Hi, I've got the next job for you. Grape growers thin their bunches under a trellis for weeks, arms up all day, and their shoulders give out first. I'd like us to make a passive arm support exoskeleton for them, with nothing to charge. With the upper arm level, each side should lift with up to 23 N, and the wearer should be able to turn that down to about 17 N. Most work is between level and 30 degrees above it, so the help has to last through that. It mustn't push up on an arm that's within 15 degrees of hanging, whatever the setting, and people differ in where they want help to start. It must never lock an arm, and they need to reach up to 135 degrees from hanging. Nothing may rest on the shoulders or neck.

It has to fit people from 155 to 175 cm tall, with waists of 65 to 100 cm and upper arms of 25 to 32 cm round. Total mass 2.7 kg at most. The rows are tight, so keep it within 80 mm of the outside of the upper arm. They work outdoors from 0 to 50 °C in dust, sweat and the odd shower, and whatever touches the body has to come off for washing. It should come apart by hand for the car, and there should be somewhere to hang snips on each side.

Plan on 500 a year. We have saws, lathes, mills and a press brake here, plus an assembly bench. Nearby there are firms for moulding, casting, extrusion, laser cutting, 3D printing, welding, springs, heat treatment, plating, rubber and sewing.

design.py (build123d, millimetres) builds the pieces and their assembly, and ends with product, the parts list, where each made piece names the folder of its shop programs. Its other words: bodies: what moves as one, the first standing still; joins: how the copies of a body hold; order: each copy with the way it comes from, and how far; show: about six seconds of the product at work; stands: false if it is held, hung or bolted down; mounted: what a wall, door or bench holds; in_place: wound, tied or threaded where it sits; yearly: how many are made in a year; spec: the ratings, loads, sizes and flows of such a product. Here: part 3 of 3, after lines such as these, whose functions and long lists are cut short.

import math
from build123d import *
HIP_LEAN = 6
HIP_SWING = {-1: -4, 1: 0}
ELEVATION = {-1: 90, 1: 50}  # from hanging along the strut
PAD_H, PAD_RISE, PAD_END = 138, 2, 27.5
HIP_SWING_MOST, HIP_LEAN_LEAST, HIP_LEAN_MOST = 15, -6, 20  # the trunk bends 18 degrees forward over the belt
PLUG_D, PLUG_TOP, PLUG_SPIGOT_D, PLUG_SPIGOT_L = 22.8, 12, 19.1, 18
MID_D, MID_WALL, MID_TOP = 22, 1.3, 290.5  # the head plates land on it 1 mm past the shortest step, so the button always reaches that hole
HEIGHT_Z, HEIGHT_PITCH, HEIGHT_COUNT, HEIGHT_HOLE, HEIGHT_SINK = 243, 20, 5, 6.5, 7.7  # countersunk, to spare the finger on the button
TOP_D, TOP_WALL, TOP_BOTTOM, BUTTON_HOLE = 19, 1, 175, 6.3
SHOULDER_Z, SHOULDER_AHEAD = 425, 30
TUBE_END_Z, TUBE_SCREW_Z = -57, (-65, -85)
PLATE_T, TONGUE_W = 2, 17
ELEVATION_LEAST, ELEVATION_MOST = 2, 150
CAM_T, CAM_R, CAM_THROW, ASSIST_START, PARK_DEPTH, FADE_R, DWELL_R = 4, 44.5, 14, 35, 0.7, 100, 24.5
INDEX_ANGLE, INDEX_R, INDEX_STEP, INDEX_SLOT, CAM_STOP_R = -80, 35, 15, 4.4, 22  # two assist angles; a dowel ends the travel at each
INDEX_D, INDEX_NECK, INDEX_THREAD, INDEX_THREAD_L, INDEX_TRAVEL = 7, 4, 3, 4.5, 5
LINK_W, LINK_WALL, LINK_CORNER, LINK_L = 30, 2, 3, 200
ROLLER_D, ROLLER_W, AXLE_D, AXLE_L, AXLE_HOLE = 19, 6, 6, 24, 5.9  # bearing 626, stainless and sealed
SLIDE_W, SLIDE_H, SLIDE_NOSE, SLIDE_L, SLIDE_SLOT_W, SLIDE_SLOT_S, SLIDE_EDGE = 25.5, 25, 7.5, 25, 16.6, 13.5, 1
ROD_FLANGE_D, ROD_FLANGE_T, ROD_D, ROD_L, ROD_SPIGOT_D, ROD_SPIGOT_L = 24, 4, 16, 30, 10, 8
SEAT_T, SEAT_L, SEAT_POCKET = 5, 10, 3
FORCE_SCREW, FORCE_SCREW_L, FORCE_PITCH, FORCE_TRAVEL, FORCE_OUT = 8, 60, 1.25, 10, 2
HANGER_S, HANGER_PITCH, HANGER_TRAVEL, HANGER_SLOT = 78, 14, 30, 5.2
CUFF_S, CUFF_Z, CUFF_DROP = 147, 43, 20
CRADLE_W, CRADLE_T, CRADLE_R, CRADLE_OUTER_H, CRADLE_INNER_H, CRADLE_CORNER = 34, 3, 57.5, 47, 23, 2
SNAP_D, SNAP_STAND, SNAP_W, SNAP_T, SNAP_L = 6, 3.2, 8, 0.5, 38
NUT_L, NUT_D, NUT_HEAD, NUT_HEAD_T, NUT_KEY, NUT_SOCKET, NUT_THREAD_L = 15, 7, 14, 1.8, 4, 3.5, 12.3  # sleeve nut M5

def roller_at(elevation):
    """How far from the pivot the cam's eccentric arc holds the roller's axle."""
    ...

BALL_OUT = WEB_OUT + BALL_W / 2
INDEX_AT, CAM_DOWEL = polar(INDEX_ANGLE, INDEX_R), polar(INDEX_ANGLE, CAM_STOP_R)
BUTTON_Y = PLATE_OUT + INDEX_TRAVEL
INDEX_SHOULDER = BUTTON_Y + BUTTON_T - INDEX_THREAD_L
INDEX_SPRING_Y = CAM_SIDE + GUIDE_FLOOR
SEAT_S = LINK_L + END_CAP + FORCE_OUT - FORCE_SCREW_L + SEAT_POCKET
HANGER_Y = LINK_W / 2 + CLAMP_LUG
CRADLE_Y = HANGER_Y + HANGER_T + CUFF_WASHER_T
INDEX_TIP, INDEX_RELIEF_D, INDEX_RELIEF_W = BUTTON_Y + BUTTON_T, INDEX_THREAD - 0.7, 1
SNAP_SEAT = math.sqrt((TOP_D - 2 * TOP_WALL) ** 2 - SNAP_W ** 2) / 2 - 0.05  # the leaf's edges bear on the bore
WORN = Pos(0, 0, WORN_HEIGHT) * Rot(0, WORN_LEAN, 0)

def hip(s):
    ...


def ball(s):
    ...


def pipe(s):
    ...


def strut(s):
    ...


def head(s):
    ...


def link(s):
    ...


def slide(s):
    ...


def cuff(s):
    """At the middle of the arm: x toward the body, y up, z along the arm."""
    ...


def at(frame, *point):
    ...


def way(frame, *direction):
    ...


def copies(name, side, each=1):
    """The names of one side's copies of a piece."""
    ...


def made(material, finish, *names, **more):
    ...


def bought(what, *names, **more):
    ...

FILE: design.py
def side_of(s):
    """Bodies, joins, joints and steps of assembly of one side."""
    side = "left" if s < 0 else "right"
    each = {"Hook tape": 2, "Eyelet": 4, "Eyelet washer": 4, "Hip sleeve nut": 2, "Hip screw, thread lock": 2, "Hook nut": 2, "Head plate": 2, "Tube screw, thread lock": 4, "Stop post": 2, "Head dowel": 2,
            "Post screw, thread lock": 4, "Cam spacer": 2, "Guide wheel": 2, "Pivot bush": 2, "End screw, thread lock": 2, "Hanger screw, thread lock": 2, "Cuff seam tape": 2}

    def all_of(*names):
        return [copy for name in names for copy in copies(name, s, each.get(name, 1))]

    def one(name, k=0):
        return all_of(name)[k]

    def put(names, frame, direction, travel):
        return {"put": names, "from": way(frame, *direction), "travel": travel}

    def joint(name, kind, on, moves, frame, point, axis, **more):
        return {"name": f"{side} {name}", "type": kind, "on": on if on == "belt" else f"{side} {on}", "moves": f"{side} {moves}", "at": at(frame, *point), "axis": way(frame, *axis), **more}

    def stop(name, value, *between):
        return {"joint": f"{side} {name}", "at": value, "between": list(between)}

    spring, bag = (f"{side.title()} {name}-1" for name in ("spring", "cover"))
    low, high = ELEVATION_LEAST - ELEVATION[s], ELEVATION_MOST - ELEVATION[s]
    height, weak, strong = HEIGHT_PITCH * (HEIGHT_COUNT // 2), 360 * (FORCE_OUT - FORCE_TRAVEL) / FORCE_PITCH, 360 * FORCE_OUT / FORCE_PITCH
    landing = MID_TOP - (SHOULDER_Z + TUBE_SCREW_Z[1] - TONGUE_W / 2)
    hip_ranges = {"hip lean": [HIP_LEAN_LEAST - HIP_LEAN, HIP_LEAN_MOST - HIP_LEAN], "hip swing": [s * HIP_SWING[s] + k * HIP_SWING_MOST for k in (-1, 1)]}
    index, roller = (INDEX_AT[0], 0, INDEX_AT[1]), roller_at(ELEVATION[s])
    inward, outward, up, ahead = (0, -s, 0), (0, s, 0), (0, 0, 1), (-1, 0, 0)
    return {
        "bodies": {f"{side} {name}": members for name, members in {
            "hip ball": all_of("Hip bearing ball"),
            "pipe": all_of("Hip pipe", "Hip pin", "Hip spacer", "Hip washer", "Hip pin screw, thread lock", "Thrust plug", "Hip stop pin", "Pipe collar"),
            "middle tube": all_of("Middle tube"),
            "head": all_of("Top tube", "Snap spring", "Head block", "Head plate", "Tube screw, thread lock", "Stop post", "Stop buffer", "Stop bumper", "Head dowel", "Post screw, thread lock",
                           "Cam hub", "Cam spacer", "Index guide", "Index cup", "Index spring", "Pivot pin", "Pivot clip", "Cover neck", "Cover tape"),
            "height button": all_of("Snap button"),
            "index pin": all_of("Index pin", "Index button"),
            "cam": all_of("Cam"),
            "link": all_of("Arm link", "Pivot bush", "End block", "End screw, thread lock", "Hanger clamp", "Clamp screw, thread lock", "Hanger screw, thread lock", "Cover hem", "Stow tie") + [spring, bag],
            "slide": all_of("Roller slide", "Roller axle", "Roller inner ring", "Push rod"),
            "roller": all_of("Roller outer ring"),
            "inner wheel": [one("Guide wheel")],
            "outer wheel": [one("Guide wheel", 1)],
            "force screw": all_of("Force screw, thread lock", "Spring seat"),
            "hanger": all_of("Cuff hanger", "Cuff pin", "Cuff glide washer", "Cuff washer", "Cuff screw, thread lock"),
            "cuff": all_of("Cuff cradle", "Cuff bush", "Cradle tape", "Cuff cloth", "Cuff pad", "Cuff lining", "Cuff binding", "Cuff seam tape", "Cuff strap", "Strap tape", "Strap loops", "Lap tape")}.items()},
        "joins": [
            *[[tape, other, "sew"] for tape in all_of("Hook tape") for other in ("Belt stiffener-1", "Belt lining-1")],  # hooks on the one, loops on the other, so the pad peels off
            *[[eyelet, "Belt stiffener-1", "crimp"] for eyelet in all_of("Eyelet")],
            [one("Hip patch"), "Belt shell-1", "sew"], [one("Ring tab"), "Belt shell-1", "sew"],
            *[[one("Strap ring"), loop, "sew"] for loop in all_of("Ring tab", "Waist strap")],  # each is sewn to itself round the ring
            [one("Hip bracket"), one("Hip plate"), "weld"], [one("Pipe collar"), one("Hip pipe"), "snap"], [one("Middle tube"), one("Thrust plug"), "snap"],
            *[[pin, one("Thrust plug"), "press"] for pin in all_of("Hip pin", "Hip stop pin")],
            *[[bush, one("Arm link"), "press"] for bush in all_of("Pivot bush")],
            [one("Stop buffer"), one("Stop post"), "press"], *[[one("Stop bumper"), pin, "press"] for pin in (one("Head dowel"), one("Stop post", 1))],
            [one("Index guide"), one("Head plate"), "press"], [one("Index cup"), one("Head plate", 1), "press"], [one("Pivot clip"), one("Pivot pin"), "snap"],
            [one("Push rod"), one("Roller slide"), "press"], [one("Roller axle"), one("Roller slide"), "press"], [one("Roller inner ring"), one("Roller axle"), "press"],
            [one("Hanger clamp"), one("Arm link"), "clamp"], [one("Cuff bush"), one("Cuff cradle"), "press"],
            [one("Cradle tape"), one("Cuff cradle"), "glue"], [one("Cuff cloth"), one("Cradle tape"), "sew"],  # the cloth clings to the hooks, and comes off for washing
            *[[layer, one("Cuff binding"), "sew"] for layer in all_of("Cuff cloth", "Cuff pad", "Cuff lining")], *[[tape, one("Cuff cloth"), "sew"] for tape in all_of("Cuff seam tape")],
            [one("Cuff strap"), one("Cuff cradle"), "tie"],
            *[[tape, one("Cuff strap"), "sew"] for tape in all_of("Strap tape", "Strap loops", "Lap tape")], [one("Stow tie"), one("Cover hem"), "sew"],
            [one("Cover hem"), one("Arm link"), "press"], [one("Cover neck"), one("Top tube"), "press"],  # both grip by their stretch alone
            *[[bag, band, "sew"] for band in all_of("Cover hem", "Cover neck", "Cover tape")], [one("Cover tape"), one("Cover neck"), "sew"]],
        "joints": [
            # one ball gives lean and swing; the wearer holds the strut up
            joint("hip lean", "hinge", "belt", "hip ball", hip(s), (0, -BALL_OUT, 0), (1, 0, 0), range=hip_ranges["hip lean"], holds_by="posed"),
            joint("hip swing", "hinge", "hip ball", "pipe", ball(s), (0, 0, 0), (0, 1, 0), range=hip_ranges["hip swing"], holds_by="posed"),
            joint("swivel", "hinge", "pipe", "middle tube", pipe(s), (0, 0, PLUG_TOP), (0, 0, -s), holds_by="hand"),
            joint("strut length", "slide", "middle tube", "head", strut(s), (0, 0, HEIGHT_Z), up, range=[landing, height], comes_out=True,
                  after={f"{side} height button": SNAP_STAND}, holds_by=all_of("Snap button", "Middle tube")),
            joint("height button", "slide", "head", "height button", strut(s), (TOP_D / 2, 0, HEIGHT_Z), ahead, range=[0, SNAP_STAND]),
            joint("index pin", "slide", "head", "index pin", head(s), index, inward, range=[0, INDEX_TRAVEL]),
            # set with the link hanging, where the cam bears no torque: open the cover's slit, press the button through the cloth, and push the tab to a notch
            joint("assist angle", "hinge", "head", "cam", head(s), (0, 0, 0), (0, 1, 0), range=[0, INDEX_STEP], after={f"{side} index pin": INDEX_TRAVEL},
                  holds_by=all_of("Index pin", "Cam")),
            # let go above about 40 degrees, the link flies up to the bumper; below that the cam parks it, and the stow tie secures it. In use it is never locked, so a wearer who slips can break his fall
            joint("shoulder", "hinge", "head", "link", head(s), (0, 0, 0), (0, 1, 0), range=[low, high], holds_by="hand"),
            joint("push rod", "slide", "link", "slide", slide(s), (0, 0, 0), ahead, range=[round(r + ROLLER_D / 2 - roller, 2) for r in (DWELL_R, CAM_R)]),
            *[joint(name, "hinge", "slide", name, slide(s), (0, y, 0), (0, 1, 0)) for name, y in (("roller", 0), ("inner wheel", -s * ROLLER_W), ("outer wheel", s * ROLLER_W))],
            joint("force screw", "screw", "link", "force screw", link(s), (-LINK_L, 0, 0), (1, 0, 0), range=[weak, strong], pitch=FORCE_PITCH),
            joint("cuff position", "slide", "link", "hanger", link(s), (-HANGER_S, -s * HANGER_Y, 0), ahead, range=[-HANGER_TRAVEL, HANGER_TRAVEL], holds_by=[one("Hanger screw, thread lock"), one("Cuff hanger")]),
            joint("cuff", "hinge", "hanger", "cuff", link(s), (-CUFF_S, -s * CRADLE_Y, CUFF_Z), (0, 1, 0), holds_by="hand")],
        "stops": [*[stop(name, end, one("Hip stop pin"), one("Hip plate")) for name, ends in hip_ranges.items() for end in ends],
                  stop("strut length", landing, one("Head plate"), one("Middle tube")),
                  stop("shoulder", low, one("Arm link"), one("Stop buffer")), stop("shoulder", high, one("Arm link"), one("Stop bumper")),
                  *[stop("assist angle", k * INDEX_STEP, one("Cam"), one("Head dowel", 1)) for k in (0, 1)],
                  stop("index pin", 0, one("Index pin"), one("Index cup")), stop("index pin", INDEX_TRAVEL, one("Index button"), one("Index cup")),
                  stop("force screw", strong, one("Force screw, thread lock"), one("End block")),
                  stop("cuff position", -HANGER_TRAVEL, one("Cuff hanger"), one("Hanger screw, thread lock")), stop("cuff position", HANGER_TRAVEL, one("Cuff hanger"), one("Hanger screw, thread lock", 1))],
        "followers": [{"joint": f"{side} push rod", "between": all_of("Roller outer ring", "Cam"), "toward": -1}],
        "slings": [[bag, f"{side} link", f"{side} head"]],  # the mesh stretches, and ends no travel
        "springs": [{"copy": one("Snap spring"), "from": [f"{side} head", at(strut(s), -SNAP_SEAT, 0, HEIGHT_Z)], "to": [f"{side} height button", at(strut(s), SNAP_SEAT, 0, HEIGHT_Z)]},
                    {"copy": spring, "from": [f"{side} slide", at(slide(s), -SLIDE_L - ROD_FLANGE_T, 0, 0)], "to": [f"{side} force screw", at(link(s), SEAT_T - SEAT_S, 0, 0)]},
                    {"copy": one("Index spring"), "from": [f"{side} head", at(head(s), index[0], s * INDEX_SPRING_Y, index[2])], "to": [f"{side} index pin", at(head(s), index[0], s * BUTTON_Y, index[2])]}],
        "tools": [{"on": one("Cuff cradle"), "at": at(cuff(s), 0, -CRADLE_R, 0), "payload_kg": 2.3}],
        "hip steps": [
            put(all_of("Hip patch"), hip(s), (0, -1, 0), 10),
            *[step for eyelet, washer in zip(all_of("Eyelet"), all_of("Eyelet washer")) for step in [put([eyelet, washer], hip(s), (0, -1, 0), 15)]],
            put(all_of("Backing plate"), hip(s), (0, 1, 0), 10), put(all_of("Hip sleeve nut"), hip(s), (0, 1, 0), 20),
            put(all_of("Hook tape"), hip(s), (0, 1, 0), 10),
            {"group": f"{side} hip plate", "steps": [
                {"put": all_of("Hip plate")}, put(all_of("Hip bracket"), hip(s), (0, -1, 0), 55),
                {"group": f"{side} hook", "steps": [{"put": all_of("Tool hook")}, put([one("Hook nut", 1)], hip(s), up, 15)]},
                {"put": [one("Hook nut")], "path": [way(hip(s), 0, 0, 0.5), way(hip(s), 0, -50, 0)]}, put([f"@{side} hook"], hip(s), (0, 0, -1), 10)]},
            put([f"@{side} hip plate"], hip(s), (0, -1, 0), 30)],
        "pipe steps": [
            put(all_of("Hip bearing housing", "Hip bearing ball"), hip(s), (0, -1, 0), 20), put(all_of("Hip screw, thread lock"), hip(s), (0, -1, 0), 20),
            {"group": f"{side} pipe", "steps": [
                {"put": all_of("Thrust plug")}, put(all_of("Hip stop pin"), pipe(s), (0, 0, -1), 25), put(all_of("Hip pipe"), pipe(s), up, 90), put(all_of("Pipe collar"), pipe(s), up, 20)]},
            put([f"@{side} pipe"], pipe(s), up, 90), put(all_of("Hip spacer"), pipe(s), (1, 0, 0), 30), put(all_of("Hip pin"), ball(s), (0, 1, 0), 65),
            put(all_of("Hip washer"), pipe(s), (0, -1, 0), 10), put(all_of("Hip pin screw, thread lock"), pipe(s), (0, -1, 0), 15)],
        "arm steps": [
            {"group": f"{side} arm unit", "steps": [
                {"put": all_of("Top tube")}, {"put": all_of("Snap button", "Snap spring"), "path": [way(head(s), -SNAP_STAND - 2, 0, 0), way(head(s), 0, 0, -120)]},
                put(all_of("Head block"), head(s), up, 50),
                put([one("Head plate")], head(s), inward, 10), put(all_of("Tube screw, thread lock")[:2], head(s), inward, 12),
                put(all_of("Stop post"), head(s), outward, 10), put(all_of("Post screw, thread lock")[:2], head(s), inward, 12),
                put(all_of("Head dowel", "Cam hub", "Index guide"), head(s), outward, 25), put(all_of("Stop buffer", "Stop bumper"), head(s), outward, 30),
                put([one("Cam spacer")], head(s), outward, 25), put(all_of("Cam"), head(s), outward, 25),
                put(all_of("Index pin"), head(s), inward, 40), put([one("Index cup"), one("Cam spacer", 1)], head(s), outward, 25),
                put([one("Head plate", 1)], head(s), outward, 15), put(all_of("Tube screw, thread lock")[2:] + all_of("Post screw, thread lock")[2:], head(s), outward, 12),
                put(all_of("Index spring"), head(s), outward, 20), put(all_of("Index button"), head(s), outward, 10),
                {"group": f"{side} link", "steps": [
                    {"put": all_of("Arm link")},
                    *[{"put": [one("Pivot bush", k)], "path": [way(link(s), 0, (s - 2 * k * s) * 7, 0), way(link(s), 30, 0, 0)]} for k in (0, 1)]]},
                put([f"@{side} link"], link(s), ahead, 70), put(all_of("Pivot pin"), head(s), outward, 45), put(all_of("Pivot clip"), head(s), ahead, 15),
                {"group": f"{side} slide", "steps": [
                    {"put": all_of("Roller slide")}, put(all_of("Roller inner ring", "Roller outer ring"), link(s), up, 30), put(all_of("Guide wheel"), link(s), up, 30),
                    put(all_of("Roller axle"), link(s), (0, 1, 0), 30), put(all_of("Push rod"), link(s), ahead, 20)]},
                put(all_of("Hanger clamp"), link(s), ahead, LINK_L), put(all_of("Clamp screw, thread lock"), link(s), (0, 0, -1), 15),
                put([f"@{side} slide"], link(s), ahead, LINK_L), put([spring], link(s), ahead, 140), put(all_of("Spring seat"), link(s), ahead, 70),
                put(all_of("End block"), link(s), ahead, 20), put(all_of("End screw, thread lock"), link(s), inward, 12), put(all_of("Force screw, thread lock"), link(s), ahead, FORCE_SCREW_L),
                # sewn together beforehand; with the slit open it is pulled up over hanging link and strut like trousers
                {"put": all_of("Cover hem", "Cover neck"), "in_place": "threaded"}, *[{"put": [cloth], "in_place": "threaded"} for cloth in (one("Cover tape"), bag)],
                {"put": all_of("Stow tie"), "in_place": "wound"},
                put(all_of("Cuff hanger"), link(s), inward, 15), put(all_of("Hanger screw, thread lock"), link(s), inward, 15),
                {"group": f"{side} cradle", "steps": [
                    {"put": all_of("Cuff cradle")}, put(all_of("Cuff bush"), link(s), inward, 10), put(all_of("Cuff pin"), link(s), inward, 15),
                    put(all_of("Cuff glide washer"), link(s), outward, 10), put(all_of("Cradle tape"), cuff(s), (0, 1, 0), 15)]},
                put([f"@{side} cradle"], link(s), inward, 30), put(all_of("Cuff washer"), link(s), outward, 10), put(all_of("Cuff screw, thread lock"), link(s), outward, 15),
                # sewn flat beforehand, and wrapped into the cradle as one
                *[{"put": all_of(layer), "in_place": "wound"} for layer in ("Cuff cloth", "Cuff seam tape", "Cuff pad", "Cuff lining", "Cuff binding")],
                *[{"put": all_of(part), "in_place": "threaded"} for part in ("Cuff strap", "Lap tape", "Strap loops", "Strap tape")],
                {**put(all_of("Middle tube"), strut(s), (0, 0, -1), 125), "aside": {one("Snap button"): way(strut(s), -SNAP_STAND, 0, 0)}}]},
            put([f"@{side} arm unit"], strut(s), up, 200)],
    }


LEFT, RIGHT = side_of(-1), side_of(1)
INDEX_THREADS = {"d": INDEX_THREAD, "pitch": 0.5, "from": [0, 0, INDEX_TIP], "to": [0, 0, INDEX_SHOULDER + INDEX_RELIEF_W]}
STAINLESS = {"material": "stainless steel 304", "finish": "stainless steel"}

# There is nothing electric. Each spring gives 3.0 to 3.9 N m at level and 2.3 to 3.3 at 120 degrees; after the link's own weight, that lifts a level arm with 17 to 23 N at the cuff.
product = {
    "name": "Passive arm support exoskeleton",
    "yearly": 500,
    "pieces": {
        **made("fabric", "#4677c4 fabric", "Belt shell"),
        **made("fabric", "#2f5fae fabric", "Belt lining"),
        **made("fabric", "#1c1c1f fabric", "Belt binding", "Hip patch", "Hook tape", "Ring tab", "Waist strap", "Cuff strap", "Strap tape", "Strap loops", "Lap tape", "Cradle tape"),
        **made("fabric", "#2a5a9f fabric", "Cuff cloth"),
        **made("fabric", "#1f4787 fabric", "Cuff lining", "Cuff binding", "Cuff seam tape"),
        **made("fabric", "#123c82 fabric", "Left cover", "Right cover", "Cover hem", "Cover neck", "Cover tape", "Stow tie"),
        **made("foam", "dark grey foam", "Belt foam", "Cuff pad"),
        **made("PP", "black plastic", "Belt stiffener", flexible=True),
        **made("rubber EPDM", "black rubber", "Stop buffer", "Stop bumper"),
        **made("aluminium 5052-H32", "aluminium", "Backing plate"),
        **made("aluminium 6063-T6", "aluminium", "Middle tube", "Top tube", "Arm link"),
        **made("aluminium 6061-T6", "aluminium", "Hip pipe", "Head block", "Stop post", "Spring seat", "End block", "Cam hub", "Hanger clamp", "Cuff hanger", "Cuff cradle"),
        **made("aluminium 6061-T6", "aluminium", "Index button", threads=[{"male": False, **INDEX_THREADS}]),
        **made("stainless steel 304", "stainless steel", "Hip plate", "Hip bracket", "Tool hook", "Head plate", "Index spring"),
        **made("stainless steel 303", "stainless steel", "Pivot pin", "Head dowel", "Cuff pin"),
        **made("stainless steel 420", "stainless steel", "Hip pin", "Cam"),
        **made("stainless steel 420", "stainless steel", "Index pin", threads=[{"male": True, **INDEX_THREADS}]),
        **made("spring steel", "zinc steel", "Left spring", "Right spring"),
        **made("acetal (POM)", "#a9aaa6 plastic", "Pipe collar"),
        **made("acetal (POM)", "white plastic", "Thrust plug", "Cam spacer", "Index guide", "Index cup", "Roller slide", "Guide wheel", "Push rod"),
        **bought("eyelet with washer 10 mm, rim 18, nickel-plated brass", "Eyelet", material="brass", finish="nickel", grams=0.9),
        **bought("eyelet with washer 10 mm, rim 18, nickel-plated brass", "Eyelet washer", material="brass", finish="nickel", grams=0.36),
        **bought("strap loop ring 38 mm, acetal, black", "Strap ring", material="pom", finish="black plastic", grams=2.4),
        **bought("side-release buckle 38 mm, adjusting at both ends, acetal, black", "Buckle socket", material="pom", finish="black plastic", grams=7.6),
        **bought("side-release buckle 38 mm, adjusting at both ends, acetal, black", "Buckle plug", material="pom", finish="black plastic", grams=5.6),
        **bought("two-bolt flanged spherical plain bearing, bore 8, polymer ball", "Hip bearing housing", material="zinc", finish="zinc steel", grams=36),
        **bought("two-bolt flanged spherical plain bearing, bore 8, polymer ball", "Hip bearing ball", material="acetal (POM)", finish="white plastic", grams=3.3),
        **bought("V-spring lock button for telescopic tube, button 6 mm, leaf 8 x 0.5 x 38", "Snap button", material="spring steel", finish="zinc steel", grams=1.1),
        **bought("V-spring lock button for telescopic tube, button 6 mm, leaf 8 x 0.5 x 38", "Snap spring", material="spring steel", finish="zinc steel", grams=2.5, flexible=True),
        **bought("flanged plain bush 8 x 10 x 5.5, flange 15, plastic", "Pivot bush", material="filled pa6 with solid lubricant", finish="dark grey plastic", grams=0.37),
        **bought("flanged plain bush 10 x 12 x 4, flange 18, plastic", "Cuff bush", material="filled pa6 with solid lubricant", finish="dark grey plastic", grams=0.4),
        **bought("large washer M5, 15 x 1.5, stainless", "Hip washer", "Cuff washer", grams=1.8, **STAINLESS),
        **bought("nylon spacer 8.2 x 12 x 5", "Hip spacer", material="PA6", finish="white plastic", grams=0.34),
        **bought("NYLON M10", "Cuff glide washer", finish="white plastic"),
        **bought("BEARING 626", "Roller inner ring", "Roller outer ring", material="stainless steel 440C", finish="stainless steel"),  # S626-2RS
        **bought("sleeve nut M5 x 15, flat head 14, hexagon socket 4, stainless", "Hip sleeve nut", grams=4.8, **STAINLESS,
                 threads=[{"male": False, "d": 5, "pitch": 0.8, "from": [0, 0, -NUT_L], "to": [0, 0, NUT_THREAD_L - NUT_L]}]),
        # thread lock is a nylon patch on the screw, which bears being set again
        **bought("ISO7380 M3x12", "Clamp screw, thread lock", **STAINLESS),
        **bought("ISO7380 M4x8", "Tube screw, thread lock", "Post screw, thread lock", "End screw, thread lock", **STAINLESS),
        **bought("ISO7380 M5x12", "Hip pin screw, thread lock", "Hanger screw, thread lock", "Cuff screw, thread lock", **STAINLESS),
        **bought("ISO7380 M5x16", "Hip screw, thread lock", **STAINLESS),
        **bought("ISO7380 M8x60", "Force screw, thread lock", **STAINLESS),
        **bought("ISO4032 M3", "Hook nut", **STAINLESS),
        **bought("hardened dowel pin 8 x 45 to ISO 8734, stainless 420", "Hip stop pin", material="stainless steel 420", finish="stainless steel", grams=17.6),  # a press fit in the plug
        **bought("ISO2338 6x24", "Roller axle", **STAINLESS),
        **bought("DIN6799 6", "Pivot clip", **STAINLESS),
    },
    "bodies": {"belt": ["Belt shell-1"], **LEFT["bodies"], **RIGHT["bodies"]},
    "joins": [*[[f"Belt binding-{k}", "Belt shell-1", "sew"] for k in (1, 2)], ["Belt stiffener-1", "Belt shell-1", "sew"], ["Belt foam-1", "Belt lining-1", "glue"],
              ["Buckle socket-1", "Waist strap-1", "tie"], ["Buckle plug-1", "Waist strap-2", "tie"],  # threaded through ladder locks
              *LEFT["joins"], *RIGHT["joins"]],
    **{key: LEFT[key] + RIGHT[key] for key in ("joints", "stops", "followers", "slings", "springs", "tools")},
    "order": [
        {"put": ["Belt stiffener-1"]}, {"put": ["Belt shell-1"], "in_place": "wound"}, *[{"put": [f"Belt binding-{k}"], "in_place": "wound"} for k in (1, 2)],
        {"put": ["Strap ring-1"], "from": [0, -1, 0], "travel": 20}, {"put": ["Strap ring-2"], "from": [0, 1, 0], "travel": 20}, {"put": ["Ring tab-1", "Ring tab-2"], "in_place": "threaded"},
        {"put": ["Buckle socket-1", "Buckle plug-1"], "from": [-1, 0, 0], "travel": 20}, {"put": ["Waist strap-1", "Waist strap-2"], "in_place": "threaded"},
        *LEFT["hip steps"], *RIGHT["hip steps"], *LEFT["pipe steps"], *RIGHT["pipe steps"],
        {"group": "belt pad", "steps": [{"put": ["Belt foam-1"]}, {"put": ["Belt lining-1"], "from": way(WORN, 0, 0, 1), "travel": PAD_H}]},
        {"put": ["@belt pad"], "from": way(WORN, 0, 0, 1), "travel": PAD_H},
        *LEFT["arm steps"], *RIGHT["arm steps"]],
    "show": [
        {"move": {"left shoulder": -65, "right shoulder": -28, "left swivel": -15, "left cuff": 8, "right cuff": -20}, "seconds": 1.2},
        {"move": {"left shoulder": 40, "right shoulder": 42, "left swivel": -20, "right swivel": -5, "left hip swing": 6, "right hip swing": -6, "left cuff": -8, "right cuff": -28}, "seconds": 1.6},
        {"move": {"left shoulder": 20, "right shoulder": 35, "left swivel": 35, "right swivel": 45, "left hip swing": -6, "right hip swing": 6, "left hip lean": 8, "right hip lean": 8}, "seconds": 1.6},
        {"move": {f"{side} {name}": 0 for side in ("left", "right") for name in ("shoulder", "swivel", "hip swing", "hip lean", "cuff")}, "seconds": 1.6}],
    "stands": False,
    "mounted": ["Belt lining-1"],  # buckled round the wearer's waist
    "spec": {"grams": 2700, "use": "outdoor", "celsius": [0, 50], "loads": [{"on": f"Cuff cradle-{k}", "newtons": 23, "way": [0, 0, -1]} for k in (1, 2)]},
}
